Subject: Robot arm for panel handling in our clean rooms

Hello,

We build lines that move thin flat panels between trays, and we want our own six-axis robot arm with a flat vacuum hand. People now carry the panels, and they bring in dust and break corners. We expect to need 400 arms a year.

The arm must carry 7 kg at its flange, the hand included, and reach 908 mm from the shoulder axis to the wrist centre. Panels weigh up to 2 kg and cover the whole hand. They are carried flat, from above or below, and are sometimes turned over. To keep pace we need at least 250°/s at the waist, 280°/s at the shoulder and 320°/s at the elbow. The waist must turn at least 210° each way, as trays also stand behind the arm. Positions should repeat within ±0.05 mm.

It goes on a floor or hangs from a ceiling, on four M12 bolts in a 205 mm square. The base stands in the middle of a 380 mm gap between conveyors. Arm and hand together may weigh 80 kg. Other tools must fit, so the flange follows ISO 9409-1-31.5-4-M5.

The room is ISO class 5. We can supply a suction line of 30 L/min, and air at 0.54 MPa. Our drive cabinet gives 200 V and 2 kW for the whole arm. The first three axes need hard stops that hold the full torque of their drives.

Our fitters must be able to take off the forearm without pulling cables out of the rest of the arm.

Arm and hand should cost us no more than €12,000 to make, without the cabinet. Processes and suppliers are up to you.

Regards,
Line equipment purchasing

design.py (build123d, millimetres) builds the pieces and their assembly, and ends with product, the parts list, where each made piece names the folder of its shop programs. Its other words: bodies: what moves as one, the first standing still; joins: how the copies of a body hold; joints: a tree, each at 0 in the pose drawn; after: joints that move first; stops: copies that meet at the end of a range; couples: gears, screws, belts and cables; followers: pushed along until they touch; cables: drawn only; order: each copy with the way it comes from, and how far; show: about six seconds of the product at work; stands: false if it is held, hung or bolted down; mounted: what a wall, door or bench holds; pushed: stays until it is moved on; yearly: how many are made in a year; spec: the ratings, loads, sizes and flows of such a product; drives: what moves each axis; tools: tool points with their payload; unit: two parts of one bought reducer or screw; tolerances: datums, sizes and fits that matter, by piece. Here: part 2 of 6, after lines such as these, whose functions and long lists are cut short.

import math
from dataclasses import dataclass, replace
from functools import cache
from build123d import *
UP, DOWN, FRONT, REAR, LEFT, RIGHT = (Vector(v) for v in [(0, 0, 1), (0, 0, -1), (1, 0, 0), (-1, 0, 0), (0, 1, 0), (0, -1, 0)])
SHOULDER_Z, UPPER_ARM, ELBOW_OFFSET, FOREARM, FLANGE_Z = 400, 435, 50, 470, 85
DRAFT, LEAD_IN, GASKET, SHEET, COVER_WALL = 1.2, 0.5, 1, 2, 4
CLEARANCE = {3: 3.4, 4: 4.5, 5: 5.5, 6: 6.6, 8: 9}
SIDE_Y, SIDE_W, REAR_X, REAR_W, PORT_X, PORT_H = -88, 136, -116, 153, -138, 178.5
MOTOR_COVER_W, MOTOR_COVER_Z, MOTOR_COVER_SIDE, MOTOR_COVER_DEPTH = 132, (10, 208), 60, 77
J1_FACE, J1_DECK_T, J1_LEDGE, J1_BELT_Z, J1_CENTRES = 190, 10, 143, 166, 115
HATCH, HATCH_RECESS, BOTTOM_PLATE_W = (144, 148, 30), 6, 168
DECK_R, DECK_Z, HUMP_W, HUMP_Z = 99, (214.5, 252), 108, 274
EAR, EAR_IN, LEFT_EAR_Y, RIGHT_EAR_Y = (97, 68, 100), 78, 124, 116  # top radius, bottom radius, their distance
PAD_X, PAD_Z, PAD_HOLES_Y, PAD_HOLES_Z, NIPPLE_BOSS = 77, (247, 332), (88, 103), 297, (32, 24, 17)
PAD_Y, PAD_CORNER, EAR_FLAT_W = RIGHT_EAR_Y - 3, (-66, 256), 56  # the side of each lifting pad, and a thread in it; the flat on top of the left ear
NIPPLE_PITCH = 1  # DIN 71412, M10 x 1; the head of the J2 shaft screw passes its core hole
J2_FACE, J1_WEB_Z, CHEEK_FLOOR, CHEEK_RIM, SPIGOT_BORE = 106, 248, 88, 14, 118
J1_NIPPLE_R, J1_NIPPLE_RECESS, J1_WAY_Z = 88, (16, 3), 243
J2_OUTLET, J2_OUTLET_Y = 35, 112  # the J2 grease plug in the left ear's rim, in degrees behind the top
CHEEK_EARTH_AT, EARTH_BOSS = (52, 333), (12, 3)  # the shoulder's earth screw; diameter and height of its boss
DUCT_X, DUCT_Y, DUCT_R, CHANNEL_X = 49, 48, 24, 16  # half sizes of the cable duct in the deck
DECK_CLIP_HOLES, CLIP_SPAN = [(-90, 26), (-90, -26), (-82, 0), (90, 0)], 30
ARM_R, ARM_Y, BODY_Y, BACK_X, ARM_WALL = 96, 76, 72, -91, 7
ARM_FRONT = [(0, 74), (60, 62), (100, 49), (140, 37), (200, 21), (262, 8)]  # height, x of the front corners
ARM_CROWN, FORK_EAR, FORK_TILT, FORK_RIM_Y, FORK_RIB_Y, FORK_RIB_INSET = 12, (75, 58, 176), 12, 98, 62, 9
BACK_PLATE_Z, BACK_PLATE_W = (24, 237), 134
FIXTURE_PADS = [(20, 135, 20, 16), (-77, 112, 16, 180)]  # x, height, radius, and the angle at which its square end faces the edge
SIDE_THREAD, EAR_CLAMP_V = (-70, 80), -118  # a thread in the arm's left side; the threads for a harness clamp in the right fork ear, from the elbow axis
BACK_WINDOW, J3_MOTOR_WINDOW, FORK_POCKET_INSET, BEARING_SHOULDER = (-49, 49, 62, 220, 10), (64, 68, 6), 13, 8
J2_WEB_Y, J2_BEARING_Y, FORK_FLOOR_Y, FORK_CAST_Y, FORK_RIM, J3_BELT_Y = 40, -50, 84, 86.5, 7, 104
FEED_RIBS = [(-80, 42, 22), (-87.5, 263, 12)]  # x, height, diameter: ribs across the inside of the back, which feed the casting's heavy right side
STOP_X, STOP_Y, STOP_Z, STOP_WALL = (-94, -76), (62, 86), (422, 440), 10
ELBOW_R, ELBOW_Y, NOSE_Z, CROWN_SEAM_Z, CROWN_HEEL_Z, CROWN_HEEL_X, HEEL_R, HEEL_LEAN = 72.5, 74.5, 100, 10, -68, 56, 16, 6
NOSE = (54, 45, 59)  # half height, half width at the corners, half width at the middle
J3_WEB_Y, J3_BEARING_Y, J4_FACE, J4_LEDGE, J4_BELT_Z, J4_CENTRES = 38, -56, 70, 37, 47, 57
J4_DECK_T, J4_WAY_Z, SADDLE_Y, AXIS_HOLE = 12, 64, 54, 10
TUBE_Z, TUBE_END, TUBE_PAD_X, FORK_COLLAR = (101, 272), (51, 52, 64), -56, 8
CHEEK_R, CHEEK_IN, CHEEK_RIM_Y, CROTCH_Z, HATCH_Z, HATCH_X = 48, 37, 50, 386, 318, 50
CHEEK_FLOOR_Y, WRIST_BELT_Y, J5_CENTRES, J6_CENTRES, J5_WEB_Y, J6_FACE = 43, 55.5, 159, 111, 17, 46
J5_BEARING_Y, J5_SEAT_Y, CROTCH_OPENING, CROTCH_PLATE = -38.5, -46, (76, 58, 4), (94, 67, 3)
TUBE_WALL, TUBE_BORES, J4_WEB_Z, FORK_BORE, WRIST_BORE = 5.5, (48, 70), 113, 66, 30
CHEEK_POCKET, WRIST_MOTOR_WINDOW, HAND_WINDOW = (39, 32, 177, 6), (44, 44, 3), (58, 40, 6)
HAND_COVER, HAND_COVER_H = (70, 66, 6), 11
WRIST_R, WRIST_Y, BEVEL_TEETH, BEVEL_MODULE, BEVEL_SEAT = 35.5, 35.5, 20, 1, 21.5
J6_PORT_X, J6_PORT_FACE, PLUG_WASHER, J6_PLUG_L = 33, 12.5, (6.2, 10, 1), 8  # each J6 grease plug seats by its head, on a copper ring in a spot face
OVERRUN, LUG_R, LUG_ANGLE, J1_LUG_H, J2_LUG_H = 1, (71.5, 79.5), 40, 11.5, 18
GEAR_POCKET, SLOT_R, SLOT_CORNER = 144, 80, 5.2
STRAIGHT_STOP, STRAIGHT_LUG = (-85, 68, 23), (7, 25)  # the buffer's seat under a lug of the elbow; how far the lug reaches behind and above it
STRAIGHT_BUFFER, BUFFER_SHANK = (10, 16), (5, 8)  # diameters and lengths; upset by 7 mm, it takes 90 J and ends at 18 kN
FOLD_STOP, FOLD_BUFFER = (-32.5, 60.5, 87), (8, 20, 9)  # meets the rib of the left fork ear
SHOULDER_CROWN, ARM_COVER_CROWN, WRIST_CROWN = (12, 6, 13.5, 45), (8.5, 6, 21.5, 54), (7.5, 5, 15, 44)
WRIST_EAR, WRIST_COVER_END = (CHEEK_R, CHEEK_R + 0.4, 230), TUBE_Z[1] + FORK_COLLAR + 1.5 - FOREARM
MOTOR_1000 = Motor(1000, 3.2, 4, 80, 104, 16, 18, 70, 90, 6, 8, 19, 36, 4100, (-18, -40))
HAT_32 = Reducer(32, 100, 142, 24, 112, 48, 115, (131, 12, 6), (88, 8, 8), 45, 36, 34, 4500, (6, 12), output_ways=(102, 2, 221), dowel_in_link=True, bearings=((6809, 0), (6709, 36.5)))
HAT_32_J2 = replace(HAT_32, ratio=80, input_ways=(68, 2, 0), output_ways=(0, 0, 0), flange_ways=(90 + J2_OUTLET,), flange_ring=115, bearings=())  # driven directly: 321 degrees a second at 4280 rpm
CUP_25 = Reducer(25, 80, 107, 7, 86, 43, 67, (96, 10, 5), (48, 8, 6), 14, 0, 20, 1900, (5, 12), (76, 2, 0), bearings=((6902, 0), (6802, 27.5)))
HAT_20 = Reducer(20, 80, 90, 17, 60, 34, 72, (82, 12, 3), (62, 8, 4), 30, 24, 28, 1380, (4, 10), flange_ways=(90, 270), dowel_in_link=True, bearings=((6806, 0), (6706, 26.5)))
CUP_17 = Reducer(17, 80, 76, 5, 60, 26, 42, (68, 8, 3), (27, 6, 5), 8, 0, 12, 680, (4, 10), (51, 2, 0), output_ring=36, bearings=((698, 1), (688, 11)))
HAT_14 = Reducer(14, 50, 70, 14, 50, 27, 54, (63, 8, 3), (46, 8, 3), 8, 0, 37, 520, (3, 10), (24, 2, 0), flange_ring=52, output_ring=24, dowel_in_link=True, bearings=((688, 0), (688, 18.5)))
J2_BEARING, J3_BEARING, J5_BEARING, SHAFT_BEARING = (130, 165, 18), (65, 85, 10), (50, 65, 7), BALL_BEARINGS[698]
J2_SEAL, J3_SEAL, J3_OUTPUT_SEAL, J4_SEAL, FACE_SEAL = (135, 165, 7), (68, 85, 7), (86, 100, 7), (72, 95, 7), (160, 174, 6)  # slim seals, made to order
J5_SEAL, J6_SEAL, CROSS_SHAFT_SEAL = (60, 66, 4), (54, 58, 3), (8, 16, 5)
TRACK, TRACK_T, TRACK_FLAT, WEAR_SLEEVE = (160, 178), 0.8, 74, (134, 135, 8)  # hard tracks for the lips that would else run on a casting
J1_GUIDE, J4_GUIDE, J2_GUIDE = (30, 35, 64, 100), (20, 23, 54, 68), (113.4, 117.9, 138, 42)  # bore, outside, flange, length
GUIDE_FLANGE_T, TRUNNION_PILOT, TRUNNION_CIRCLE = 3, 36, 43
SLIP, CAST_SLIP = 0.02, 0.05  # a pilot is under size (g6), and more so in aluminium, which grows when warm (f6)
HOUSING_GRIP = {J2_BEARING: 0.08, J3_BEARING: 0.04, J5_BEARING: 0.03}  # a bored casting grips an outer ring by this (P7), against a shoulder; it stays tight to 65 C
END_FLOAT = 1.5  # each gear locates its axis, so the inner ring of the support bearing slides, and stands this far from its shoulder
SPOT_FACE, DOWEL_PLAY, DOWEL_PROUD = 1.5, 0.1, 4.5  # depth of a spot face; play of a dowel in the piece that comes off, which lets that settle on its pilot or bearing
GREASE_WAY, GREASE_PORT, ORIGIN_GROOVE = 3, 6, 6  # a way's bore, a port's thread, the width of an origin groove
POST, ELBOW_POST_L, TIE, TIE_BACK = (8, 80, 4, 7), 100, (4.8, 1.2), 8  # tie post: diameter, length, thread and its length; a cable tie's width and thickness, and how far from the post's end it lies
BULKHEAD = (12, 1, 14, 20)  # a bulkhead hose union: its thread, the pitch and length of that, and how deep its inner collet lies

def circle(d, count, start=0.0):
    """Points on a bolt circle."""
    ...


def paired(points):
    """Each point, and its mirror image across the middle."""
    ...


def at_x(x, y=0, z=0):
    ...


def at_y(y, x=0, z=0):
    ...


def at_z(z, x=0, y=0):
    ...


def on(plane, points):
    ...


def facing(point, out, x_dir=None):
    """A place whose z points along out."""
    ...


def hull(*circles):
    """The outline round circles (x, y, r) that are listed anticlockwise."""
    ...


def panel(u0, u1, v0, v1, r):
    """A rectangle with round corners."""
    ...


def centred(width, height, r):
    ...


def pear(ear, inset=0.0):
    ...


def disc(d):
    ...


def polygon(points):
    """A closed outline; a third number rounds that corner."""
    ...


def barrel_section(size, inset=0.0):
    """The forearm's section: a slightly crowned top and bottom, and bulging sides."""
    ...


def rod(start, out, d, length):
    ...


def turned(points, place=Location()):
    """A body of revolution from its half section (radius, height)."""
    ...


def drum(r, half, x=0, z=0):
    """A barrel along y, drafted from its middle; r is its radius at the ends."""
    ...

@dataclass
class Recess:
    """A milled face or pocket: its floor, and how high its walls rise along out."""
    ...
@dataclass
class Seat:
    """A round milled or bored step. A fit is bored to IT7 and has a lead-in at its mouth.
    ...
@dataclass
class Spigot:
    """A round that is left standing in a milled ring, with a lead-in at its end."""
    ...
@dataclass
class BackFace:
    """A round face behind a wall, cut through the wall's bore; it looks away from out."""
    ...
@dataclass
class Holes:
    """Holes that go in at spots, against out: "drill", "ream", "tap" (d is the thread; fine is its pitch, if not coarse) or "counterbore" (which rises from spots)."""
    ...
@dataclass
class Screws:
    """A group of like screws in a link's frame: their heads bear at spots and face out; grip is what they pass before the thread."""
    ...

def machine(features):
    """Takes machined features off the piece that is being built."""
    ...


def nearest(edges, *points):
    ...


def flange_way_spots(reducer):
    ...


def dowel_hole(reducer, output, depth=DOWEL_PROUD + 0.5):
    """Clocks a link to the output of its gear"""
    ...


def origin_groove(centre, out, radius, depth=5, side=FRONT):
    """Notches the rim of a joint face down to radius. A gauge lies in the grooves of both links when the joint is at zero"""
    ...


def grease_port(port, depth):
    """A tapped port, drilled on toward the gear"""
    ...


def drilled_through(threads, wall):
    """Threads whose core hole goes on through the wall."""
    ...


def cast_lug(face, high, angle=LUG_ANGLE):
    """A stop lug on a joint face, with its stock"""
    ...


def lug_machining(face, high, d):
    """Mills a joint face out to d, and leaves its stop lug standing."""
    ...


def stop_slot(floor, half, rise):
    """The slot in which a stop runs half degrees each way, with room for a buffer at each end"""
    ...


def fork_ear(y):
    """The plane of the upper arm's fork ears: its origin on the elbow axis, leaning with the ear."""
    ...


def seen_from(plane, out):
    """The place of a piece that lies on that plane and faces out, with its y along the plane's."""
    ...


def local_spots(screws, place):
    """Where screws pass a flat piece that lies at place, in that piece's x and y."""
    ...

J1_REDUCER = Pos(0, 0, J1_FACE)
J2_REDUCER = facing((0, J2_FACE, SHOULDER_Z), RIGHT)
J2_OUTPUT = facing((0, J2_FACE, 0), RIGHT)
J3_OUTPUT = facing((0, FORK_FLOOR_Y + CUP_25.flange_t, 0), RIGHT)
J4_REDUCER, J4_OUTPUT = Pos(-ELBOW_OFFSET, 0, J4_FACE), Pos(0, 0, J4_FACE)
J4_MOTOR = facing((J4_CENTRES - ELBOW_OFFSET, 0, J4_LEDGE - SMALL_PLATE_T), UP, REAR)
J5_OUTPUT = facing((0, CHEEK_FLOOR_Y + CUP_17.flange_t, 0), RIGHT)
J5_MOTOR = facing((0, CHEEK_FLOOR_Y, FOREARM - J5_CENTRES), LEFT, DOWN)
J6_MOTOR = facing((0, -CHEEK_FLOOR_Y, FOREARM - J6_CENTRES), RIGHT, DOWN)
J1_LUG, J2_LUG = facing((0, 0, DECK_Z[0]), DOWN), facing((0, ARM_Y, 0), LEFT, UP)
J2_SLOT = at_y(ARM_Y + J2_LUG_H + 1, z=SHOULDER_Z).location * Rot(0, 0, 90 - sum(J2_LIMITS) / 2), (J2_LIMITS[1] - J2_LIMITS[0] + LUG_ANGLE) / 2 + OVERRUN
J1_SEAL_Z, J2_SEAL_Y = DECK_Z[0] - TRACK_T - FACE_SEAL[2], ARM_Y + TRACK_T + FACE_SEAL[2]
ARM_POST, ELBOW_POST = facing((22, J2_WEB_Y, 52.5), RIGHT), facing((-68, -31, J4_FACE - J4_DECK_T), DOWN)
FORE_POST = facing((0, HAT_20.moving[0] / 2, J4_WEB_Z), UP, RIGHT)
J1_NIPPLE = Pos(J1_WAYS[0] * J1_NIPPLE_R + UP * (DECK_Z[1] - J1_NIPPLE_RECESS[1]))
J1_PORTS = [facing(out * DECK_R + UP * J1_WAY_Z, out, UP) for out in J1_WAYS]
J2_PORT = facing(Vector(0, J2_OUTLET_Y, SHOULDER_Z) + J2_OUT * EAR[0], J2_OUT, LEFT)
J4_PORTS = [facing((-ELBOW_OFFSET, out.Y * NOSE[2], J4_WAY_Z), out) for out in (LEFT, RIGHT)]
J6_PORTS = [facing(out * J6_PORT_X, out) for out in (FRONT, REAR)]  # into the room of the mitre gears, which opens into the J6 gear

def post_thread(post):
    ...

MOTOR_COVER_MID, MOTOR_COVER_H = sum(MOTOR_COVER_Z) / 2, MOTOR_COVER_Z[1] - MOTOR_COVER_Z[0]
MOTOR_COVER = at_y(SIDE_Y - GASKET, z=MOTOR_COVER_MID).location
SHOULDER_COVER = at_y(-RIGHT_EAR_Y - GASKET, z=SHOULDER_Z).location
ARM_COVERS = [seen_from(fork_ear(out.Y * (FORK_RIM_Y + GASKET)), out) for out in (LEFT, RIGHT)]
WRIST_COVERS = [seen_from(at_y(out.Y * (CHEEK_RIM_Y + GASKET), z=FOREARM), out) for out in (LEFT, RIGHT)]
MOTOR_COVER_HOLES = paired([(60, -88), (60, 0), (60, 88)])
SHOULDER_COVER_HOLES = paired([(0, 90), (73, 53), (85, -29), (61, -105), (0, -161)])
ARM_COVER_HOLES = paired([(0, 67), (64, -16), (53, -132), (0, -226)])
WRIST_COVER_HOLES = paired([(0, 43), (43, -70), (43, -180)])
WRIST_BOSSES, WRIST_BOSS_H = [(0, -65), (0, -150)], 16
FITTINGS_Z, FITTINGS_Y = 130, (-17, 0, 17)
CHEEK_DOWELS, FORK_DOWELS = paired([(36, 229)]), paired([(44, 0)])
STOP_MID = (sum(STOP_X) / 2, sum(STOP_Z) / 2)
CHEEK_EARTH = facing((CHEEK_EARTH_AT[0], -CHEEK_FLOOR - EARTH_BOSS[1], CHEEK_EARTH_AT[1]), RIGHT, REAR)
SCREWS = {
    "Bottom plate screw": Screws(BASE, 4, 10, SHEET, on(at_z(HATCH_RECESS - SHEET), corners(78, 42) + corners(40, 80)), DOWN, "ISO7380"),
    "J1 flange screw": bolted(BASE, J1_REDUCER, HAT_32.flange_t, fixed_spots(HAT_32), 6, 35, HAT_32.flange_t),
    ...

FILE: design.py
def motor_cover_body(wall):
    w, h, side, depth = MOTOR_COVER_W / 2 - wall, MOTOR_COVER_H / 2 - wall, MOTOR_COVER_SIDE - wall, MOTOR_COVER_DEPTH - wall
    with BuildPart() as cover:
        below = 3 if wall else 0
        extrude(at_z(-below) * panel(-w, w, -h, h, 7 - wall / 2), amount=depth + below + 1, taper=DRAFT)
        radius = (w ** 2 + (depth - side) ** 2) / (2 * (depth - side))
        add(rod((0, -h - 1, depth - radius), LEFT, 2 * radius, 2 * h + 2), mode=Mode.INTERSECT)
        fillet(cover.faces().sort_by(Axis.Z)[-1].edges(), 4.5 - wall / 2)
    return cover.part


@cache
def motor_cover_outside():
    with BuildPart() as cover:
        add(motor_cover_body(0))
        for u, v in MOTOR_COVER_HOLES:  # grooves down to the screws
            extrude(at_z(7) * hull((u, v, 4.5), (1.2 * u, v, 5)), amount=MOTOR_COVER_DEPTH, taper=-DRAFT, mode=Mode.SUBTRACT)
    return cover.part


@cache
def motor_cover_room():
    with BuildPart() as room:
        add(motor_cover_body(COVER_WALL))
        for u, v in MOTOR_COVER_HOLES:
            extrude(at_z(-4) * hull((u, v, 8.5), (1.2 * u, v, 14)), amount=MOTOR_COVER_DEPTH, taper=-DRAFT, mode=Mode.SUBTRACT)
    return room.part


def cover_machining(outline, screws, place, rise, room=1.5):
    """Rim, screw holes and counterbores of a cover, in its own frame."""
    own = Screws(Location(), screws.size, screws.length, screws.grip, on(at_z(screws.grip - GASKET), local_spots(screws, place)), UP)
    return [Recess("rim", outline, DOWN, 4), own.counterbores(rise, room), own.clearance()]


def motor_cover_machining():
    rim, _, holes = cover_machining(centred(MOTOR_COVER_W + 20, MOTOR_COVER_H + 20, 17), SCREWS["Motor cover screw"], MOTOR_COVER, 0)
    return [rim, holes]


def make_motor_cover():
    with BuildPart() as cover:
        add(motor_cover_outside())
        add(motor_cover_room(), mode=Mode.SUBTRACT)
        machine(motor_cover_machining())
    return cover.part


# ---------------------------------------------------------------- shoulder

def ear_body(out, rim_y):
    """One ear of the shoulder with its two lifting pads."""
    thick = rim_y - EAR_IN
    with BuildPart() as ear:
        extrude(pear(EAR, -thick * math.tan(math.radians(DRAFT))), amount=thick, taper=DRAFT)
        if out == LEFT:
            fillet(ear.edges().group_by(Axis.Z)[-1], 6)
            extrude(panel(-EAR_FLAT_W / 2, EAR_FLAT_W / 2, EAR[0] - 20, EAR[0] + 1.5, 1), amount=thick - 7, taper=DRAFT)
        extrude(panel(-PAD_X, PAD_X, PAD_Z[0] - SHOULDER_Z, PAD_Z[1] - SHOULDER_Z, 2), amount=PAD_Y - EAR_IN, taper=DRAFT)
    return ear.part.moved(seen_from(at_y(out.Y * EAR_IN, z=SHOULDER_Z), out))


def deck(y0, y1):
    """The round deck between two planes."""
    whole = turned([(0, DECK_Z[0]), (DECK_R, DECK_Z[0]), (DECK_R, DECK_Z[1], 3), (0, DECK_Z[1])])
    return whole & Solid.make_box(300, y1 - y0, 300, Plane((-150, y0, 0)))


def pad_threads(out):
    ends = [Holes("threads in the lifting pads", "tap", on(at_x(side.X * PAD_X), [(out.Y * y, PAD_HOLES_Z) for y in PAD_HOLES_Y]), side, 5, 8) for side in (FRONT, REAR)]
    return [*ends, Holes("thread in the side of the pad", "tap", on(at_y(out.Y * PAD_Y), [PAD_CORNER]), out, 6, 12)]


def clip_pad(u, v, along, height):
    """A raised pad for a cable clip's two screws."""
    a, b = ((u + s * along[0] * CLIP_SPAN / 2, v + s * along[1] * CLIP_SPAN / 2, 6) for s in (1, -1))
    return at_z(height - 6) * hull(a, b), [a[:2], b[:2]]


@cache
def shoulder_outside():
    foot, top, high = NIPPLE_BOSS
    outer = seen_from(at_y(LEFT_EAR_Y, z=SHOULDER_Z), LEFT)
    with BuildPart() as shoulder:
        add(deck(-EAR_IN, 120))
        extrude(at_y(-EAR_IN) * polygon([(-HUMP_W / 2 - 3, DECK_Z[1] - 1), (HUMP_W / 2 + 3, DECK_Z[1] - 1), (HUMP_W / 2, HUMP_Z), (-HUMP_W / 2, HUMP_Z)]), amount=2 * EAR_IN, dir=LEFT)
        fillet(shoulder.edges(Select.NEW).filter_by(Axis.Y), 4)
        add(ear_body(LEFT, LEFT_EAR_Y))
        add(turned([(0, -1), (foot, -1), (top, high, 4), (0, high)], outer))
        fillet(shoulder.edges(Select.NEW), 4)
        extrude(outer * clip_pad(0, 76, (1, 0), 2)[0], amount=6, taper=10)
        add(cast_lug(J1_LUG, J1_LUG_H))
    return shoulder.part


@cache
def shoulder_room():
    with BuildPart() as room:  # lightening pocket in the left ear
        extrude(at_y(EAR_IN - 1) * panel(-44, 44, HUMP_Z + 6, SHOULDER_Z - 96, 8), amount=36, dir=LEFT)
        add(turned([(0, -4), (22, -4), (16, 22, 5), (0, 22)], facing((0, J2_FACE, SHOULDER_Z), LEFT)))
    return room.part


@cache
def shoulder_machining():
    out_z, axis, tip = J1_FACE + HAT_32.length, lambda y: (0, y, SHOULDER_Z), LEFT_EAR_Y + NIPPLE_BOSS[2]
    half = [(CHANNEL_X, -100, 9), (CHANNEL_X, -DUCT_Y, 4), (DUCT_X, -DUCT_Y, DUCT_R), (DUCT_X, DUCT_Y, DUCT_R)]
    duct = polygon(half + [(-x, y, r) for x, y, r in half[::-1]])
    return [
        *lug_machining(J1_LUG, J1_LUG_H, 2 * DECK_R + 24), origin_groove((0, 0, DECK_Z[0]), DOWN, DECK_R - 2.5),
        Seat("room for the flange screws", (0, 0, DECK_Z[0] + 8), DOWN, 2 * LUG_R[0], 8 + J1_LUG_H),
        Seat("room for the output", (0, 0, out_z - 6), DOWN, HAT_32.output + 6, 16),
        Seat("J1 output pilot", (0, 0, out_z), DOWN, HAT_32.output, 6, True),
        Seat("seat of the guide tube", (0, 0, out_z + GUIDE_FLANGE_T), DOWN, J1_GUIDE[2] + 0.2, GUIDE_FLANGE_T),
        Seat("cable way", (0, 0, J1_WEB_Z + 3), DOWN, 46, 12),
        Recess("seat of the cable cover", at_z(HUMP_Z) * panel(-72, 72, -100, 62, 9), UP, 4),
        Recess("cable duct", at_z(J1_WEB_Z) * centred(2 * DUCT_X, 2 * DUCT_Y, DUCT_R), UP, HUMP_Z - J1_WEB_Z),
        Recess("cable channel", at_z(DECK_Z[1]) * duct, UP, HUMP_Z - DECK_Z[1]),
        SCREWS["J1 output screw"].clearance(), dowel_hole(HAT_32, J1_REDUCER, J1_WEB_Z - out_z + 0.5), SCREWS["Cable cover screw"].threads(),
        Holes("recess for the J1 nipple", "counterbore", (J1_NIPPLE.position,), UP, J1_NIPPLE_RECESS[0], 8),
        Holes("thread for the J1 nipple", "tap", (J1_NIPPLE.position,), UP, GREASE_PORT, 10),
        *(cut for port in J1_PORTS for cut in grease_port(port, DECK_R - HAT_32.output_ways[0] / 2 + 2)),
        Holes("grease ways", "drill", on(at_z(out_z), circle(*HAT_32.output_ways)), DOWN, GREASE_WAY, J1_WAY_Z - out_z),
        Holes("threads for a cable clip", "tap", on(at_z(DECK_Z[1]), DECK_CLIP_HOLES), UP, 4, 8),
        Recess("cheek face", at_y(-EAR_IN) * panel(-90, 90, 190, 300, 12), RIGHT, 4),
        SCREWS["Cheek screw"].threads(), Holes("dowel holes", "ream", on(at_y(-EAR_IN), CHEEK_DOWELS), RIGHT, 6, 10),
        Seat("seat of the face seal", axis(J2_SEAL_Y), RIGHT, FACE_SEAL[1], J2_SEAL_Y - EAR_IN, True), stop_slot(*J2_SLOT, J2_LUG_H),
        Seat("reducer face", axis(J2_FACE), RIGHT, GEAR_POCKET, J2_FACE - EAR_IN),
        Seat("reducer pilot", axis(J2_FACE + 4), RIGHT, HAT_32.pilot, 4, True),
        SCREWS["J2 flange screw"].threads(12.5), *grease_port(J2_PORT, EAR[0] - HAT_32.fixed[0] / 2 + 2),
        Holes("grease way", "drill", on(Plane(J2_REDUCER), flange_way_spots(HAT_32_J2)), RIGHT, GREASE_WAY, J2_OUTLET_Y - J2_FACE),
        Seat("recess for the nipple", axis(tip - 4), LEFT, 20, 4),
        Holes("thread for the nipple", "tap", (axis(tip - 4),), LEFT, 10, 12, NIPPLE_PITCH),
        Holes("threads for cable clips", "tap", on(at_y(LEFT_EAR_Y + 2, z=SHOULDER_Z), paired([(CLIP_SPAN / 2, 76)])), LEFT, 3, 6),
        Holes("threads for cable clips", "tap", on(at_y(LEFT_EAR_Y, z=SHOULDER_Z), paired([(CLIP_SPAN / 2, -88)])), LEFT, 3, 6), *pad_threads(LEFT),
    ]


def make_shoulder():
    with BuildPart() as shoulder:
        add(shoulder_outside())
        add(shoulder_room(), mode=Mode.SUBTRACT)
        machine(shoulder_machining())
    return shoulder.part


@cache
def cheek_outside():
    with BuildPart() as cheek:
        add(ear_body(RIGHT, RIGHT_EAR_Y))
        add(deck(-120, -EAR_IN))
        add(Pos(0, -EAR_IN, DECK_Z[0]) * Rot(-DRAFT, 0, 0) * Solid.make_box(200, 60, 10, Plane((-100, -50, -10))), mode=Mode.SUBTRACT)
        add(rod((0, -EAR_IN, SHOULDER_Z), LEFT, J2_SEAL[0] + 5, EAR_IN + J2_BEARING_Y))  # for the support bearing
    return cheek.part


@cache
def cheek_room():
    with BuildPart() as room:
        extrude(at_y(-CHEEK_FLOOR, z=SHOULDER_Z) * pear(EAR, CHEEK_RIM), amount=RIGHT_EAR_Y - CHEEK_FLOOR + 3, taper=-2)
        for spot in SCREWS["Cheek screw"].spots:
            add(rod((spot.X, -CHEEK_FLOOR + 1, spot.Z), RIGHT, 18, 40), mode=Mode.SUBTRACT)
        add(turned([(0, -4), (EARTH_BOSS[0] / 2 + 1, -4), (EARTH_BOSS[0] / 2, SPOT_FACE), (0, SPOT_FACE)], CHEEK_EARTH), mode=Mode.SUBTRACT)
        add(rod((0, J2_BEARING_Y + 3, SHOULDER_Z), RIGHT, SPIGOT_BORE - 5, 50))
        extrude(at_y(-EAR_IN + 3) * panel(-CHANNEL_X, CHANNEL_X, DECK_Z[1], HUMP_Z, 3), amount=20)
        extrude(at_y(-EAR_IN - 4) * panel(-CHANNEL_X, CHANNEL_X, DECK_Z[1], HUMP_Z + 18, 3), amount=13)  # for the bend of the harness
    return room.part


@cache
def cheek_machining():
    axis, shoulder_y = lambda y: (0, y, SHOULDER_Z), J2_BEARING_Y - J2_BEARING[2] - END_FLOAT
    return [
        Seat("end of the spigot", axis(J2_BEARING_Y), LEFT, J2_SEAL[0] + 30, 4),
        Spigot("seat of the bearing", axis(shoulder_y), LEFT, J2_BEARING[0] - CAST_SLIP, J2_BEARING_Y - shoulder_y, 184),
        Spigot("seat of the wear sleeve", axis(-EAR_IN), LEFT, WEAR_SLEEVE[0] + 0.08, EAR_IN + shoulder_y, 2 * EAR[0] + 40),
        Seat("bore for the guide bush", axis(-CHEEK_FLOOR - 1), LEFT, SPIGOT_BORE, CHEEK_FLOOR + 1 + J2_BEARING_Y),
        Seat("seat of the guide bush", axis(-CHEEK_FLOOR), RIGHT, J2_GUIDE[2] + 2, 4), SCREWS["Bush screw"].threads(),
        Recess("room for the J1 seal track", at_y(-TRACK[1] / 2 - 2) * panel(-60, 60, DECK_Z[0] - 12, DECK_Z[0] + 1.5, 5.2), LEFT, TRACK[1] / 2 + 2 - EAR_IN),
        origin_groove(axis(-EAR_IN), LEFT, ARM_R - 2),
        Recess("joint face", at_y(-EAR_IN) * panel(-120, 120, 190, SHOULDER_Z - 72, 12), LEFT, 4),
        Recess("cover face", at_y(-RIGHT_EAR_Y, z=SHOULDER_Z) * pear(EAR, -14), RIGHT, 4),
        SCREWS["Cheek screw"].counterbores(25), SCREWS["Cheek screw"].clearance(), SCREWS["Shoulder cover screw"].threads(), SCREWS["Cheek clamp screw"].threads(11),
        Holes("land for the earth terminal", "counterbore", (CHEEK_EARTH.position,), RIGHT, EARTH_BOSS[0] + 3, 4), SCREWS["Cheek earth screw"].threads(),
        Holes("dowel holes", "ream", on(at_y(-EAR_IN), CHEEK_DOWELS), LEFT, 6 + DOWEL_PLAY, 7), *pad_threads(RIGHT),
    ]


def make_shoulder_cheek():
    with BuildPart() as cheek:
        add(cheek_outside())
        add(cheek_room(), mode=Mode.SUBTRACT)
        machine(cheek_machining())
    return cheek.part

# ---------------------------------------------------------------- crowned side covers

def crowned(ear, crown, rim=0.0):
    """A dome on a pear outline: its profile runs round both ends and along both flanks. With rim, the hollow under it."""
    edge, radius, height, run = crown
    wall, foot = (COVER_WALL, -3) if rim else (0, 0)
    knee = (rim + 0.3, edge + (height - edge) * (1 - (1 - rim / run) ** 2) - wall)
    roof = Edge.make_tangent_arc((run, height - wall), (-1, 0), knee)
    section = Face(Wire([roof, *Wire.make_polygon([knee, (rim, foot), (run, foot), (run, height - wall)], close=False).edges()]))
    section = section.fillet_2d(2 if rim else radius, [section.vertices().sort_by_distance((*knee, 0))[0]])
    profile = [e for e in section.edges() if e.center().X < run - 0.1 and e.center().Y > foot + 0.1]
    top, bottom, distance = ear
    lean = math.degrees(math.asin((top - bottom) / distance))
    faces = []
    for v, r, start, sweep, following, next_r in ((0, top, -lean, 180 + 2 * lean, -distance, bottom), (-distance, bottom, 180 + lean, 180 - 2 * lean, 0, top)):
        centre, begin, end = Vector(0, v), FRONT.rotate(Axis.Z, start), FRONT.rotate(Axis.Z, start + sweep)
        first, last = (Plane(centre + way * r, x_dir=-way, z_dir=UP.cross(way)) for way in (begin, end))
        faces += [Face.revolve(first * e, sweep, Axis(centre, UP)) for e in profile]
        faces += [Face.extrude(last * e, Vector(0, following) + end * next_r - last.origin) for e in profile]
    return Solid(Shell([*faces, at_z(foot) * pear(ear, rim), at_z(height - wall) * pear(ear, run)])).fix()


def cover_room(ear, crown, rim, bosses):
    """The hollow under a crowned cover, round its bosses (x, y, radius, underside)"""
    with BuildPart() as room:
        add(crowned(ear, crown, rim))
        for u, v, r, start in bosses:
            add(Solid.make_cone(r, r + 1.5, 30, Plane((u, v, start))), mode=Mode.SUBTRACT)
    return room.part


def behind_wrist_cover(wall):
    return Pos(0, WRIST_COVER_END + wall) * Rot(-2 * DRAFT, 0, 0) * Solid.make_box(140, 140, 60, Plane((-70, -140, -10)))


SHOULDER_PADS, SHOULDER_STUDS = [(0, 76, (1, 0), 15.5)], [(0, -94, (1, 0), 15.5)]  # middle, direction, height
ARM_PADS = [(0, 54, (1, 0), 18.5), (51, -101, (0.1, 1), 17.5), (-51, -101, (-0.1, 1), 17.5)]


def padded(ear, crown, pads):
    with BuildPart() as cover:
        add(crowned(ear, crown))
        for pad in pads:
            extrude(Pos(0, 0, -6) * clip_pad(*pad)[0], amount=12, taper=4)
    return cover.part


def clip_threads(pads):
    return Holes("threads for cable clips", "tap", tuple(Vector(*p, pad[3]) for pad in pads for p in clip_pad(*pad)[1]), UP, 3, 4)


def pad_bosses(pads):
    return [(*p, 4, pad[3] - 9) for pad in pads for p in clip_pad(*pad)[1]]


@cache
def shoulder_cover_outside():
    with BuildPart() as cover:
        add(padded(EAR, SHOULDER_CROWN, SHOULDER_PADS))
        for u, v, height in clip_threads(SHOULDER_STUDS).spots:
            add(Solid.make_cone(6, 4, 4, Plane((u, v, height - 4))))
    return cover.part


@cache
def shoulder_cover_room():
    return cover_room(EAR, SHOULDER_CROWN, 5, [(*p, 6.5, -4) for p in SHOULDER_COVER_HOLES] + pad_bosses(SHOULDER_PADS + SHOULDER_STUDS))


def shoulder_cover_machining():
    return cover_machining(pear(EAR, -10), SCREWS["Shoulder cover screw"], SHOULDER_COVER, 8) + [clip_threads(SHOULDER_PADS + SHOULDER_STUDS)]


def make_shoulder_cover():
    with BuildPart() as cover:
        add(shoulder_cover_outside())
        add(shoulder_cover_room(), mode=Mode.SUBTRACT)
        machine(shoulder_cover_machining())
    return cover.part


@cache
def arm_cover_outside():
    return padded(FORK_EAR, ARM_COVER_CROWN, ARM_PADS)


@cache
def arm_cover_room():
    return cover_room(FORK_EAR, ARM_COVER_CROWN, 6, [(*p, 7, -4) for p in ARM_COVER_HOLES] + pad_bosses(ARM_PADS))


def arm_cover_machining():
    return cover_machining(pear(FORK_EAR, -10), SCREWS["Right arm cover screw"], ARM_COVERS[1], 16) + [clip_threads(ARM_PADS)]


def make_arm_cover():
    with BuildPart() as cover:
        add(arm_cover_outside())
        add(arm_cover_room(), mode=Mode.SUBTRACT)
        machine(arm_cover_machining())
    return cover.part


@cache
def wrist_cover_outside():
    with BuildPart() as cover:
        add(crowned(WRIST_EAR, WRIST_CROWN))
        add(behind_wrist_cover(0), mode=Mode.SUBTRACT)
        for u, v in WRIST_BOSSES:
            add(Solid.make_cone(8, 6, 4, Plane((u, v, WRIST_BOSS_H - 4))))
    return cover.part


@cache
def wrist_cover_room():
    return cover_room(WRIST_EAR, WRIST_CROWN, 5, [(*p, 5.5, -4) for p in WRIST_COVER_HOLES]) - behind_wrist_cover(5)


def wrist_cover_machining():
    threads = Holes("threads for a valve plate", "tap", on(at_z(WRIST_BOSS_H), WRIST_BOSSES), UP, 4, 7.5)
    return cover_machining(hull((0, 0, CHEEK_R + 10), (-53, WRIST_COVER_END - 5, 5), (53, WRIST_COVER_END - 5, 5)), SCREWS["Right wrist cover screw"], WRIST_COVERS[1], 10, 0.9) + [threads]


def make_wrist_cover():
    with BuildPart() as cover:
        add(wrist_cover_outside())
        add(wrist_cover_room(), mode=Mode.SUBTRACT)
        machine(wrist_cover_machining())
    return cover.part


# ---------------------------------------------------------------- upper arm

def arm_body(wall):
    """The trunk of the upper arm: a flat back, flat sides and a crowned front that falls back toward the elbow."""
    sections = []
    for z, front in ARM_FRONT:
        back, y, x = BACK_X + wall * 1.6, BODY_Y - wall, front - wall
        face = Face(Wire([Edge.make_three_point_arc((x, -y), (x + ARM_CROWN, 0), (x, y)), *Wire.make_polygon([(x, y), (back, y), (back, -y), (x, -y)], close=False).edges()]))
        face = face.fillet_2d(14 - wall, face.vertices().group_by(Axis.X)[-1])
        sections.append(at_z(z) * face.fillet_2d(6, face.vertices().group_by(Axis.X)[0]).outer_wire())
    return Solid.make_loft(sections)


@cache
def upper_arm_outside():
    lean = math.tan(math.radians(DRAFT))
    with BuildPart() as arm:
        add(drum(ARM_R, ARM_Y))
        add(arm_body(0))
        fillet(arm.edges(Select.NEW), 3)
        for out in (LEFT, RIGHT):
            extrude(fork_ear(0) * pear(FORK_EAR, -FORK_RIM_Y * lean), amount=FORK_RIM_Y, dir=out, taper=DRAFT)
        fillet([e for e in arm.edges(Select.NEW) if abs(e.center().Y) < BODY_Y + 1 and e.geom_type == GeomType.BSPLINE], 4)
        add(fork_gap(), mode=Mode.SUBTRACT)
        back = [(STOP_X[0] - 1, STOP_Z[1] + 1, 2), (STOP_X[0] - 1, STOP_Z[0] - 18, 6), (-76, STOP_Z[0] - 52), (-60, STOP_Z[0] - 52)]
        lug = extrude(at_y(FORK_RIB_Y) * polygon([*back, (-60, STOP_Z[1] + 1)]), amount=STOP_Y[1] + STOP_WALL - FORK_RIB_Y, dir=LEFT, taper=DRAFT, mode=Mode.PRIVATE)
        add(lug - rod((0, 0, UPPER_ARM), LEFT, 2 * FORK_EAR[0] + 8, ARM_Y))
        for x, z, r, angle in FIXTURE_PADS:
            outline = hull((0, 0, r + 1), (r - 1, -r + 1, 2), (r - 1, r - 1, 2))
            extrude(at_y(22 - BODY_Y, x, z) * Rot(0, 0, angle) * outline, amount=25, taper=2)
        add(cast_lug(J2_LUG, J2_LUG_H))
    return arm.part


@cache
def fork_gap():
    """The gap between the ears, over the round top of the trunk."""
    bulge = fork_ear(0).from_local_coords((0, -FORK_EAR[2]))
    with BuildPart() as gap:
        above = panel(-100, 100, -FORK_EAR[2] - 3, 100, 5)
        extrude(fork_ear(0) * above, amount=FORK_RIB_Y, both=True)
        extrude(fork_ear(0) * (above - pear(FORK_EAR, FORK_RIB_INSET)), amount=ARM_Y, both=True)
        add(drum(FORK_EAR[1] + 0.2, ARM_Y + 2, bulge.X, bulge.Z), mode=Mode.SUBTRACT)
        add(rod((0, -ARM_Y, UPPER_ARM), LEFT, 2 * FORK_EAR[0] + 8, 2 * ARM_Y))
    return gap.part


@cache
def upper_arm_room():
    bulge, r = fork_ear(0).from_local_coords((0, -FORK_EAR[2])), ARM_R - ARM_WALL
    with BuildPart() as room:
        add(arm_body(ARM_WALL))
        add(turned([(0, J2_BEARING_Y + 6), (ARM_R - 1, J2_BEARING_Y + 6), (ARM_R - 1, -ARM_Y), (0, -ARM_Y)], facing((0, 0, 0), LEFT)), mode=Mode.SUBTRACT)
        add(turned([(0, J2_WEB_Y), (ARM_R - 1, J2_WEB_Y), (ARM_R - 1, ARM_Y), (0, ARM_Y)], facing((0, 0, 0), LEFT)), mode=Mode.SUBTRACT)
        add(turned([(0, J2_BEARING_Y + 6), (r - 4, J2_BEARING_Y + 6, 4), (r - 4, 64, 5), (68, 64, 5), (61, J2_WEB_Y), (0, J2_WEB_Y)], facing((0, 0, 0), LEFT)))
        add(rod((bulge.X, -BODY_Y + 1, bulge.Z), LEFT, 2 * (FORK_EAR[1] - ARM_WALL), 2 * BODY_Y - 2))
        extrude(fork_ear(FORK_FLOOR_Y + 3) * Pos(0, -FORK_EAR[2]) * centred(*J3_MOTOR_WINDOW), amount=2 * FORK_FLOOR_Y + 6)
        extrude(at_x(BACK_X - 8) * panel(*BACK_WINDOW), amount=24)
        add(rod((SIDE_THREAD[0], BODY_Y, SIDE_THREAD[1]), RIGHT, 14, 14), mode=Mode.SUBTRACT)
        for x, z, d in FEED_RIBS:
            add(rod((x, -BODY_Y, z), LEFT, d, 2 * BODY_Y), mode=Mode.SUBTRACT)
        hollow = pear(FORK_EAR, FORK_RIM) - [Pos(p) * disc(13) for p in ARM_COVER_HOLES]
        for out in (LEFT, RIGHT):
            extrude(fork_ear(out.Y * FORK_CAST_Y) * hollow, amount=FORK_RIM_Y - FORK_CAST_Y + 4, dir=out)
    return room.part


@cache
def upper_arm_machining():
    out_y, ears = J2_FACE - HAT_32.length, []
    for out, cover in ((LEFT, "Left arm cover screw"), (RIGHT, "Right arm cover screw")):
        ears += [
            Recess("cover face", fork_ear(out.Y * FORK_RIM_Y) * pear(FORK_EAR, -14), out, 4),
            Recess("pocket of the ear", fork_ear(out.Y * FORK_FLOOR_Y) * pear(FORK_EAR, FORK_POCKET_INSET), out, FORK_RIM_Y - FORK_FLOOR_Y),
            Seat("J3 pilot", (0, out.Y * (ARM_Y - 2), UPPER_ARM), out, CUP_25.pilot, FORK_FLOOR_Y - ARM_Y + 2, True),
            SCREWS[cover].threads(),
        ]
    return [
        *lug_machining(J2_LUG, J2_LUG_H, 2 * ARM_R + 2),
        Seat("room for the flange screws", (0, ARM_Y - 3, 0), LEFT, 2 * LUG_R[0], 3 + J2_LUG_H),
        Seat("room for the output", (0, out_y + 6, 0), LEFT, HAT_32.output + 6, 12),
        Seat("J2 output pilot", (0, out_y, 0), LEFT, HAT_32.output, 6, True), dowel_hole(HAT_32_J2, J2_OUTPUT, HAT_32.dowel[1] - DOWEL_PROUD + 0.5),
        *ears, SCREWS["J3 flange screw"].threads(10), SCREWS["J3 plate screw"].threads(), SCREWS["Sleeve screw"].threads(10),
        *(cut for name, depth in (("Arm clamp screw", 10), ("Ear plug", 6.5)) for cut in drilled_through(SCREWS[name].threads(depth), FORK_FLOOR_Y - FORK_RIB_Y)),
        Holes("thread in the side", "tap", on(at_y(BODY_Y), [SIDE_THREAD]), LEFT, 5, 7.5),
        Seat("end face", (0, -ARM_Y, 0), RIGHT, 2 * ARM_R + 2, 3),
        origin_groove((0, -ARM_Y, 0), RIGHT, ARM_R - 2), origin_groove((0, -FORK_RIM_Y, UPPER_ARM), RIGHT, FORK_EAR[0] - 2.5, FORK_RIM_Y - ARM_Y + 1),
        Seat("support bearing seat", (0, J2_BEARING_Y, 0), RIGHT, J2_BEARING[1] - HOUSING_GRIP[J2_BEARING], ARM_Y + J2_BEARING_Y, True),
        Seat("bearing shoulder", (0, J2_BEARING_Y + BEARING_SHOULDER, 0), RIGHT, J2_BEARING[1] - 7, BEARING_SHOULDER),
        Seat("motor face", (0, J2_WEB_Y, 0), RIGHT, 124, 4),
        Seat("motor pilot", (0, out_y + 2, 0), RIGHT, MOTOR_1000.pilot, out_y + 2 - J2_WEB_Y, True, in_line=True),
        SCREWS["J2 output screw"].counterbores(8.5), SCREWS["J2 output screw"].clearance(), SCREWS["J2 motor screw"].threads(20),
        post_thread(ARM_POST),
        Recess("seat of the back plate", at_x(BACK_X) * panel(-BODY_Y - 14, BODY_Y + 14, BACK_PLATE_Z[0] - 2, BACK_PLATE_Z[1] + 2, 10), REAR, 8),
        SCREWS["Back plate screw"].threads(),
        Recess("seat of the stop block", at_x(STOP_X[1]) * (panel(50, STOP_Y[1], STOP_Z[0], STOP_Z[1] + 12, 3.2) + Pos(STOP_Y[1] - 2, STOP_Z[0] + 2) * disc(6.4)).faces()[0], REAR, 24),
        Holes("thread for the stop block", "tap", on(at_y(STOP_Y[1] + STOP_WALL), [STOP_MID]), LEFT, 5, STOP_WALL + 2),
        *drilled_through(Holes("thread under the stop block", "tap", on(at_y(STOP_Y[1] + STOP_WALL), [(STOP_MID[0], STOP_Z[0] - 10)]), LEFT, 6, 12), STOP_Y[1] + STOP_WALL - STOP_Y[0]),
    ]


def make_upper_arm():
    with BuildPart() as arm:
        add(upper_arm_outside())
        add(upper_arm_room(), mode=Mode.SUBTRACT)
        machine(upper_arm_machining())
    return arm.part


# ---------------------------------------------------------------- elbow

def heel_plan(inset, rear=0):
    return panel(rear, CROWN_HEEL_X - inset, inset - NOSE[2] + 3, NOSE[2] - 3 - inset, HEEL_R - inset)


@cache
def elbow_outside():
    with BuildPart() as elbow:
        add(drum(ELBOW_R, ELBOW_Y))
        extrude(at_z(CROWN_SEAM_Z, -ELBOW_OFFSET) * barrel_section(NOSE), amount=NOSE_Z - CROWN_SEAM_Z, dir=UP)
        fillet([e for e in elbow.edges(Select.NEW) if e.center().Z > CROWN_SEAM_Z + 1], 4)
        extrude(at_z(CROWN_HEEL_Z) * heel_plan(0), amount=36, dir=UP, taper=-HEEL_LEAN)
        fillet([e for e in elbow.edges(Select.NEW) if e.center().Z > CROWN_HEEL_Z + 0.5], 3)
        stop = Vector(STRAIGHT_STOP)
        extrude(at_y(40) * panel(stop.X - STRAIGHT_LUG[0], -ELBOW_OFFSET, stop.Z - 2.5, stop.Z + STRAIGHT_LUG[1], 2), amount=ELBOW_Y - 41, dir=LEFT, taper=DRAFT)
        add(turned([(0, -10), (FOLD_BUFFER[1] / 2 + 0.6, -10), (FOLD_BUFFER[1] / 2, SPOT_FACE), (0, SPOT_FACE)], facing(FOLD_STOP, LEFT)))
    return elbow.part


@cache
def elbow_room():
    r, motor, web = ELBOW_R - 6, J4_MOTOR.position.X, J3_WEB_Y - SPOT_FACE
    window = polygon([(36, 46, 10), (-76, 46, 8), (-76, 32, 4), (-97, 32, 8), (-97, -32, 8), (-76, -32, 4), (-76, -46, 8), (36, -46, 10)])
    with BuildPart() as room:
        add(turned([(0, J3_BEARING_Y + 6), (50, J3_BEARING_Y + 6), (54, -66, 4), (r, -66, 4), (r, 58, 4), (55, 58, 4), (49, web), (0, web)], facing((0, 0, 0), LEFT)))
        add(Solid.make_box(116, 140, 40, Plane((-108, -70, J4_FACE - J4_DECK_T))), mode=Mode.SUBTRACT)
        extrude(at_z(CROWN_SEAM_Z + 14) * panel(-97, -24, -38, 36, 10), amount=J4_FACE - J4_DECK_T - CROWN_SEAM_Z - 14)
        extrude(at_z(CROWN_SEAM_Z + 15) * window, amount=-110)
        add(turned([(0, web), (50, web), (50, 60), (0, 60)], facing((0, 0, 0), LEFT)), mode=Mode.SUBTRACT)
        add(Solid.make_box(26, 140, 40, Plane((38, -70, CROWN_HEEL_Z - 20))), mode=Mode.SUBTRACT)
        for y in (-27, 27):  # ledges for the motor plate
            extrude(at_z(J4_LEDGE) * hull((motor - 13, y, 6), (motor + 13, y, 6)), amount=40, mode=Mode.SUBTRACT)
    return room.part


@cache
def elbow_machining():
    out_y, nose, motor = J3_OUTPUT.position.Y - CUP_25.length, lambda z: (-ELBOW_OFFSET, 0, z), J4_MOTOR.position.X
    return [
        *(Seat("end face", (0, out.Y * ELBOW_Y, 0), out, 2 * ELBOW_R + 24, 4) for out in (LEFT, RIGHT)),
        Seat("seal seat", (0, ELBOW_Y - 8, 0), LEFT, J3_OUTPUT_SEAL[1], 8, True),
        Seat("room for the reducer", (0, out_y + 4, 0), LEFT, CUP_25.pilot + 3, ELBOW_Y - out_y - 4),
        Seat("J3 output pilot", (0, out_y, 0), LEFT, CUP_25.output, 4, True),
        Holes("hole on the axis", "ream", ((0, out_y, 0),), LEFT, AXIS_HOLE, out_y - J3_WEB_Y + 2 * SPOT_FACE),  # carries the pilot's axis over to the support bearing's side
        Seat("support bearing seat", (0, J3_BEARING_Y, 0), RIGHT, J3_BEARING[1] - HOUSING_GRIP[J3_BEARING], ELBOW_Y + J3_BEARING_Y, True),
        Seat("bearing shoulder", (0, J3_BEARING_Y + BEARING_SHOULDER, 0), RIGHT, J3_BEARING[1] - 5, BEARING_SHOULDER),
        SCREWS["J3 output screw"].counterbores(SPOT_FACE + 1, 2), SCREWS["J3 output screw"].clearance(), dowel_hole(CUP_25, J3_OUTPUT),
        origin_groove((0, -ELBOW_Y, 0), RIGHT, ELBOW_R - 2), origin_groove(nose(NOSE_Z), UP, NOSE[0] - 2.5),
        Seat("nose face", nose(NOSE_Z), UP, 170, 4),
        Seat("J4 reducer face", nose(J4_FACE), UP, HAT_20.flange + 1, NOSE_Z - J4_FACE - 8),
        Seat("J4 seal seat", nose(NOSE_Z - 8), UP, J4_SEAL[1], 8, True),
        Seat("J4 reducer pilot", nose(J4_FACE - 14), UP, HAT_20.pilot, 14, True),
        SCREWS["J4 flange screw"].threads(),
        Recess("heel land", at_z(CROWN_HEEL_Z) * panel(30, 80, -74, 74, 9), DOWN, 4),
        Recess("front land", at_z(CROWN_SEAM_Z) * panel(-125, -ELBOW_R - 2, -58, 58, 9), DOWN, 4),
        Recess("motor ledges", at_z(J4_LEDGE) * panel(motor - 21, motor + 21, -36, 36, 7), DOWN, 4),
        SCREWS["J4 plate screw"].threads(), SCREWS["Crown front screw"].threads(), SCREWS["Crown heel screw"].threads(),
        Recess("seat of the straight buffer", at_z(STRAIGHT_STOP[2], *STRAIGHT_STOP[:2]) * panel(-23, 9, -10, 20, 8.2), DOWN, 4),
        Holes("hole for its shank", "drill", (STRAIGHT_STOP,), DOWN, BUFFER_SHANK[0], BUFFER_SHANK[1] + 1),
        Holes("seat of the buffer", "counterbore", (FOLD_STOP,), LEFT, FOLD_BUFFER[1] + 1, 4), SCREWS["Fold stop screw"].threads(13),
        *(cut for port in J4_PORTS for cut in grease_port(port, NOSE[2] - HAT_20.fixed[0] / 2 + 1.6)),
        Holes("grease ways", "drill", on(Plane(J4_REDUCER), flange_way_spots(HAT_20)), UP, GREASE_WAY, J4_FACE - J4_WAY_Z), post_thread(ELBOW_POST),
        Holes("threads for a cable clip", "tap", on(at_x(CROWN_HEEL_X + 1.5), paired([(CLIP_SPAN / 2, CROWN_HEEL_Z + 13)])), FRONT, 3, 5),
        Holes("threads for a cable clip", "tap", on(at_x(-ELBOW_OFFSET - NOSE[0]), paired([(CLIP_SPAN / 2, 78)])), REAR, 3, 4),
    ]


def make_elbow():
    with BuildPart() as elbow:
        add(elbow_outside())
        add(elbow_room(), mode=Mode.SUBTRACT)
        machine(elbow_machining())
    return elbow.part


def crown_body(wall):
    """The forearm's section, carried round the elbow axis and rounded off at the heel."""
    section = Pos(-ELBOW_OFFSET, 0) * barrel_section(NOSE, wall) & polygon([(-120, -70), (-ELBOW_OFFSET - 2, -70), (-ELBOW_OFFSET - 2, 70), (-120, 70)])
    section = section.faces()[0]
    with BuildPart() as crown:
        revolve(section, Axis((0, 0, 0), RIGHT), 135)
        extrude(section, amount=CROWN_SEAM_Z + wall, dir=UP, taper=0 if wall else -DRAFT)
        lean = math.tan(math.radians(HEEL_LEAN))
        add(Solid.make_loft([at_z(CROWN_HEEL_Z + dz) * heel_plan(wall - dz * lean, -150).outer_wire() for dz in (-40, 100)], ruled=True), mode=Mode.INTERSECT)
        fillet(nearest(crown.edges(), (CROWN_HEEL_X, 0, CROWN_HEEL_Z - 20)), 11 - wall)
    return crown.part


@cache
def crown_outside():
    with BuildPart() as crown:
        add(crown_body(0))
        add(rod((0, -80, 0), LEFT, 2 * ELBOW_R + 5, 160), mode=Mode.SUBTRACT)
        add(Solid.make_box(80, 160, 80, Plane((10, -80, CROWN_HEEL_Z))), mode=Mode.SUBTRACT)
    return crown.part


@cache
def crown_room():
    with BuildPart() as room:
        add(crown_body(COVER_WALL + 0.5))
        for spot in SCREWS["Crown front screw"].spots + SCREWS["Crown heel screw"].spots:
            extrude(at_z(-110) * hull((spot.X, spot.Y, 8), (spot.X * 1.1, spot.Y * 1.3, 14)), amount=130, mode=Mode.SUBTRACT)
    return room.part


@cache
def crown_machining():
    front, heel = SCREWS["Crown front screw"], SCREWS["Crown heel screw"]
    return [
        Recess("front land", at_z(CROWN_SEAM_Z) * panel(-125, -55, -78, 78, 11), UP, 4),
        Recess("heel land", at_z(CROWN_HEEL_Z) * panel(15, 80, -78, 78, 11), UP, 4),
        *(Recess("notch for a screw", at_z(p.Z) * hull((p.X, p.Y, 5.3), (1.15 * p.X, 1.4 * p.Y, 5.3)), DOWN, 52) for p in front.spots),
        heel.counterbores(24, 2), front.clearance(), heel.clearance(),
    ]


def make_elbow_cover():
    with BuildPart() as cover:
        add(crown_outside())
        add(crown_room(), mode=Mode.SUBTRACT)
        machine(crown_machining())
    return cover.part


# ---------------------------------------------------------------- forearm and wrist

def tube_body(wall, z0, z1):
    share = lambda z: (z - TUBE_Z[0]) / (TUBE_Z[1] - TUBE_Z[0])
    return Solid.make_loft([at_z(z) * barrel_section([a + (b - a) * share(z) for a, b in zip(NOSE, TUBE_END)], wall).outer_wire() for z in (z0, z1)], ruled=True)


@cache
def tube_outside():
    with BuildPart() as tube:
        add(tube_body(0, *TUBE_Z))
        extrude(at_x(-47) * panel(-26, 26, FITTINGS_Z - 12, 252, 8), amount=-47 - TUBE_PAD_X, dir=REAR, taper=8)  # pad for the user's valves
    return tube.part


@cache
def tube_room():
    with BuildPart() as room:
        add(tube_body(TUBE_WALL, J4_WEB_Z + SPOT_FACE, TUBE_Z[1] - 14))
        add(rod((0, 0, TUBE_Z[1] - 20), UP, TUBE_BORES[1], 24))
        add(rod(SCREWS["Tube plug"].spots[0], LEFT, 14, 9), mode=Mode.SUBTRACT)
    return room.part


@cache
def tube_machining():
    out_z = J4_FACE + HAT_20.length
    return [
        Seat("rear face", (0, 0, TUBE_Z[0]), DOWN, 170, 4),
        Seat("J4 output pilot", (0, 0, out_z), DOWN, HAT_20.output, out_z - TUBE_Z[0], True),
        Seat("seat of the guide tube", (0, 0, out_z + GUIDE_FLANGE_T), DOWN, J4_GUIDE[2] + 0.2, GUIDE_FLANGE_T),
        Seat("cable way", (0, 0, out_z + 12), DOWN, TUBE_BORES[0], 12),
        BackFace("seat of the screws", (0, 0, J4_WEB_Z), DOWN, HAT_20.output + 2, SPOT_FACE + 1),
        SCREWS["J4 output screw"].clearance(), dowel_hole(HAT_20, J4_OUTPUT, J4_WEB_Z - out_z + 0.5), origin_groove((0, 0, TUBE_Z[0]), DOWN, NOSE[0] - 2.5),
        Holes("thread for a tie post", "tap", (FORE_POST.position + DOWN * (J4_WEB_Z - out_z),), DOWN, POST[2], J4_WEB_Z - out_z + 2),
        Seat("front face", (0, 0, TUBE_Z[1]), UP, 170, 4),
        SCREWS["Fork screw"].threads(16), Holes("dowel holes", "ream", on(at_z(TUBE_Z[1]), FORK_DOWELS), UP, 5, 8),
        Recess("valve pad", at_x(TUBE_PAD_X) * panel(-40, 40, TUBE_Z[0], TUBE_Z[1], 12), REAR, 4),
        SCREWS["Bracket screw"].threads(12),
        Holes("threads for the hose unions", "tap", on(at_x(TUBE_PAD_X), [(y, FITTINGS_Z) for y in FITTINGS_Y[::2]]), REAR, BULKHEAD[0], BULKHEAD[2], BULKHEAD[1]),
        Holes("thread for the gland", "tap", on(at_x(TUBE_PAD_X), [(FITTINGS_Y[1], FITTINGS_Z)]), REAR, 8, 12),
        SCREWS["Tube plug"].counterbores(4), SCREWS["Tube plug"].threads(11),
    ]


def make_forearm_tube():
    with BuildPart() as tube:
        add(tube_outside())
        add(tube_room(), mode=Mode.SUBTRACT)
        machine(tube_machining())
    return tube.part


@cache
def fork_outside():
    lean = CHEEK_RIM_Y * math.tan(math.radians(DRAFT))
    rear = TUBE_Z[1] + 3 - FOREARM
    side = hull((0, 0, CHEEK_R + lean), (2 - CHEEK_R - lean, rear, 2), (CHEEK_R + lean - 2, rear, 2))
    with BuildPart() as fork:
        for out in (LEFT, RIGHT):
            extrude(at_y(0, z=FOREARM) * side, amount=CHEEK_RIM_Y, dir=out, taper=DRAFT)
        extrude(at_z(TUBE_Z[1]) * barrel_section(TUBE_END), amount=FORK_COLLAR, dir=UP)
        extrude(at_x(CHEEK_R - 2, z=HATCH_Z) * centred(*HAND_COVER), amount=HATCH_X - CHEEK_R + 2)
        add(wrist_gap(), mode=Mode.SUBTRACT)
    return fork.part


def cheek_pocket(inset=0.0):
    """The room for a belt in each cheek"""
    nose, half, length, corner = CHEEK_POCKET
    return hull((0, 0, nose - inset), (-half, -length, corner - inset), (half, -length, corner - inset))


def motor_land(inset=0.0):
    """The deeper part of the right cheek's pocket; the rest is left high, round the support bearing"""
    _, half, length, corner = CHEEK_POCKET
    return panel(inset - half - corner, half + corner - inset, inset - length - corner, -46 - inset, corner - inset)


def wrist_gap():
    return Solid.extrude(at_x(-70) * panel(-CHEEK_IN, CHEEK_IN, CROTCH_Z, FOREARM + 70, 3), FRONT * 140)


@cache
def fork_room():
    with BuildPart() as room:
        extrude(at_z(TUBE_Z[1] + 10) * panel(-43, 43, -CHEEK_IN + 1, CHEEK_IN - 1, 5), amount=CROTCH_Z - TUBE_Z[1] - 20)
        extrude(at_z(CROTCH_Z - 12) * centred(*CROTCH_OPENING), amount=16)
        add(rod((0, 0, TUBE_Z[1] - 4), UP, FORK_BORE, 20))
        for motor in (J5_MOTOR, J6_MOTOR):
            extrude(at_y(0, z=motor.position.Z) * centred(*WRIST_MOTOR_WINDOW), amount=CHEEK_FLOOR_Y + 3, both=True)
        extrude(at_x(40, z=HATCH_Z) * centred(*HAND_WINDOW), amount=16)
    return room.part


@cache
def fork_machining():
    cheeks = []
    for out, cover, floor in ((LEFT, "Left wrist cover screw", CHEEK_FLOOR_Y), (RIGHT, "Right wrist cover screw", J5_SEAT_Y)):
        cheeks += [
            Recess("cover face", at_y(out.Y * CHEEK_RIM_Y) * panel(-70, 70, TUBE_Z[1] + FORK_COLLAR, FOREARM + 70, 9), out, 16),
            Recess("pocket of the cheek", at_y(floor, z=FOREARM) * cheek_pocket(), out, CHEEK_RIM_Y - abs(floor)),
            SCREWS[cover].threads(),
        ]
    return [
        *cheeks, Recess("land for the motor plate", at_y(-CHEEK_FLOOR_Y, z=FOREARM) * motor_land(), RIGHT, CHEEK_RIM_Y - CHEEK_FLOOR_Y),
        origin_groove((0, -CHEEK_RIM_Y, FOREARM), RIGHT, CHEEK_R - 2, CHEEK_RIM_Y - CHEEK_IN + 1),
        Seat("J5 pilot", (0, CHEEK_IN - 2, FOREARM), LEFT, CUP_17.pilot, CHEEK_FLOOR_Y - CHEEK_IN + 2, True, in_line=True),
        SCREWS["J5 flange screw"].threads(8), SCREWS["J5 plate screw"].threads(8),
        Seat("support bearing seat", (0, J5_BEARING_Y, FOREARM), RIGHT, J5_BEARING[1] - HOUSING_GRIP[J5_BEARING], J5_BEARING_Y - J5_SEAT_Y, True),
        Seat("bearing shoulder", (0, -CHEEK_IN + 2, FOREARM), RIGHT, J5_BEARING[1] - 4, 4),
        SCREWS["J6 plate screw"].threads(8),
        Seat("rear face", (0, 0, TUBE_Z[1]), DOWN, 170, 4),
        SCREWS["Fork screw"].clearance(), Holes("dowel holes", "ream", on(at_z(TUBE_Z[1]), FORK_DOWELS), DOWN, 5 + DOWEL_PLAY, 5),
        SCREWS["Crotch cover screw"].threads(), SCREWS["J5 stop bolt"].threads(),
        Recess("seat of the hand cover", at_x(HATCH_X) * panel(-50, 50, HATCH_Z - 37, HATCH_Z + 50, 9), FRONT, 5),
        SCREWS["Hand cover screw"].threads(9),
    ]


def make_forearm_fork():
    with BuildPart() as fork:
        add(fork_outside())
        add(fork_room(), mode=Mode.SUBTRACT)
        machine(fork_machining())
    return fork.part


@cache
def wrist_outside():
    with BuildPart() as wrist:
        add(rod((0, -WRIST_Y, 0), LEFT, 2 * WRIST_R + 1, 2 * WRIST_Y))
        add(rod((0, 0, 0), UP, 2 * WRIST_R - 0.5, J6_FACE))
    return wrist.part


@cache
def wrist_room():
    with BuildPart() as room:
        add(turned([(0, -18), (17, -18), (24, -12, 3), (24, J5_WEB_Y - SPOT_FACE, 3), (0, J5_WEB_Y - SPOT_FACE)], facing((0, 0, 0), LEFT)))
        add(rod((0, 0, 0), UP, WRIST_BORE, J6_FACE - 5))
    return room.part

@cache
def wrist_machining():
    out_y = J5_OUTPUT.position.Y - CUP_17.length
    return [
        *(Seat("end face", (0, out.Y * WRIST_Y, 0), out, 100, 4) for out in (LEFT, RIGHT)),
        Seat("seal seat", (0, WRIST_Y - J5_SEAL[2], 0), LEFT, J5_SEAL[1], J5_SEAL[2], True), origin_groove((0, -WRIST_Y, 0), RIGHT, WRIST_R - 2),
        Seat("room for the reducer", (0, out_y + 3, 0), LEFT, CUP_17.pilot + 2, WRIST_Y - out_y - 3),
        Seat("J5 output pilot", (0, out_y, 0), LEFT, CUP_17.output, 3, True),
        SCREWS["J5 output screw"].counterbores(SPOT_FACE + 1, 0.4), SCREWS["J5 output screw"].clearance(), dowel_hole(CUP_17, J5_OUTPUT, 7),
        *(Holes(name, kind, (port.position,), Plane(port).z_dir, d, depth) for port in J6_PORTS
          for name, kind, d, depth in (("seat of a grease plug", "counterbore", J6_PORT_FACE, 4), ("thread for a grease plug", "tap", GREASE_PORT, 11.5))),
        Seat("trunnion pilot", (0, -15, 0), RIGHT, TRUNNION_PILOT, WRIST_Y - 15, True), SCREWS["Trunnion screw"].threads(),
        Seat("J6 reducer face", (0, 0, J6_FACE), UP, 100, 4),
        Seat("J6 reducer pilot", (0, 0, J6_FACE - 6), UP, HAT_14.pilot, 6, True), SCREWS["J6 flange screw"].threads(),
    ]


def make_wrist_housing():
    with BuildPart() as wrist:
        add(wrist_outside())
        add(wrist_room(), mode=Mode.SUBTRACT)
        machine(wrist_machining())
    return wrist.part


# ---------------------------------------------------------------- sheet pieces

def holes_for(name, place, d=None):
    screws = SCREWS[name]
    return [Pos(p) * disc(d or CLEARANCE[screws.size]) for p in local_spots(screws, place)]


def flat_piece(outline, thickness, cutouts):
    with BuildPart() as piece:
        with BuildSketch():
            add(outline)
            add(cutouts, mode=Mode.SUBTRACT)
        extrude(amount=thickness)
    return piece.part


BOTTOM_PLATE = Pos(0, 0, HATCH_RECESS - SHEET)
CABLE_COVER = Pos(0, 0, HUMP_Z)
BACK_PLATE = seen_from(at_x(BACK_X, z=sum(BACK_PLATE_Z) / 2), REAR)
CROTCH_COVER = Pos(0, 0, CROTCH_Z + GASKET)
CROTCH_HOLES = [p for name in ("Crotch cover screw", "J5 stop bolt") for p in local_spots(SCREWS[name], CROTCH_COVER)]
ROOF_GASKET = Pos(0, 0, PORT_H + GASKET)
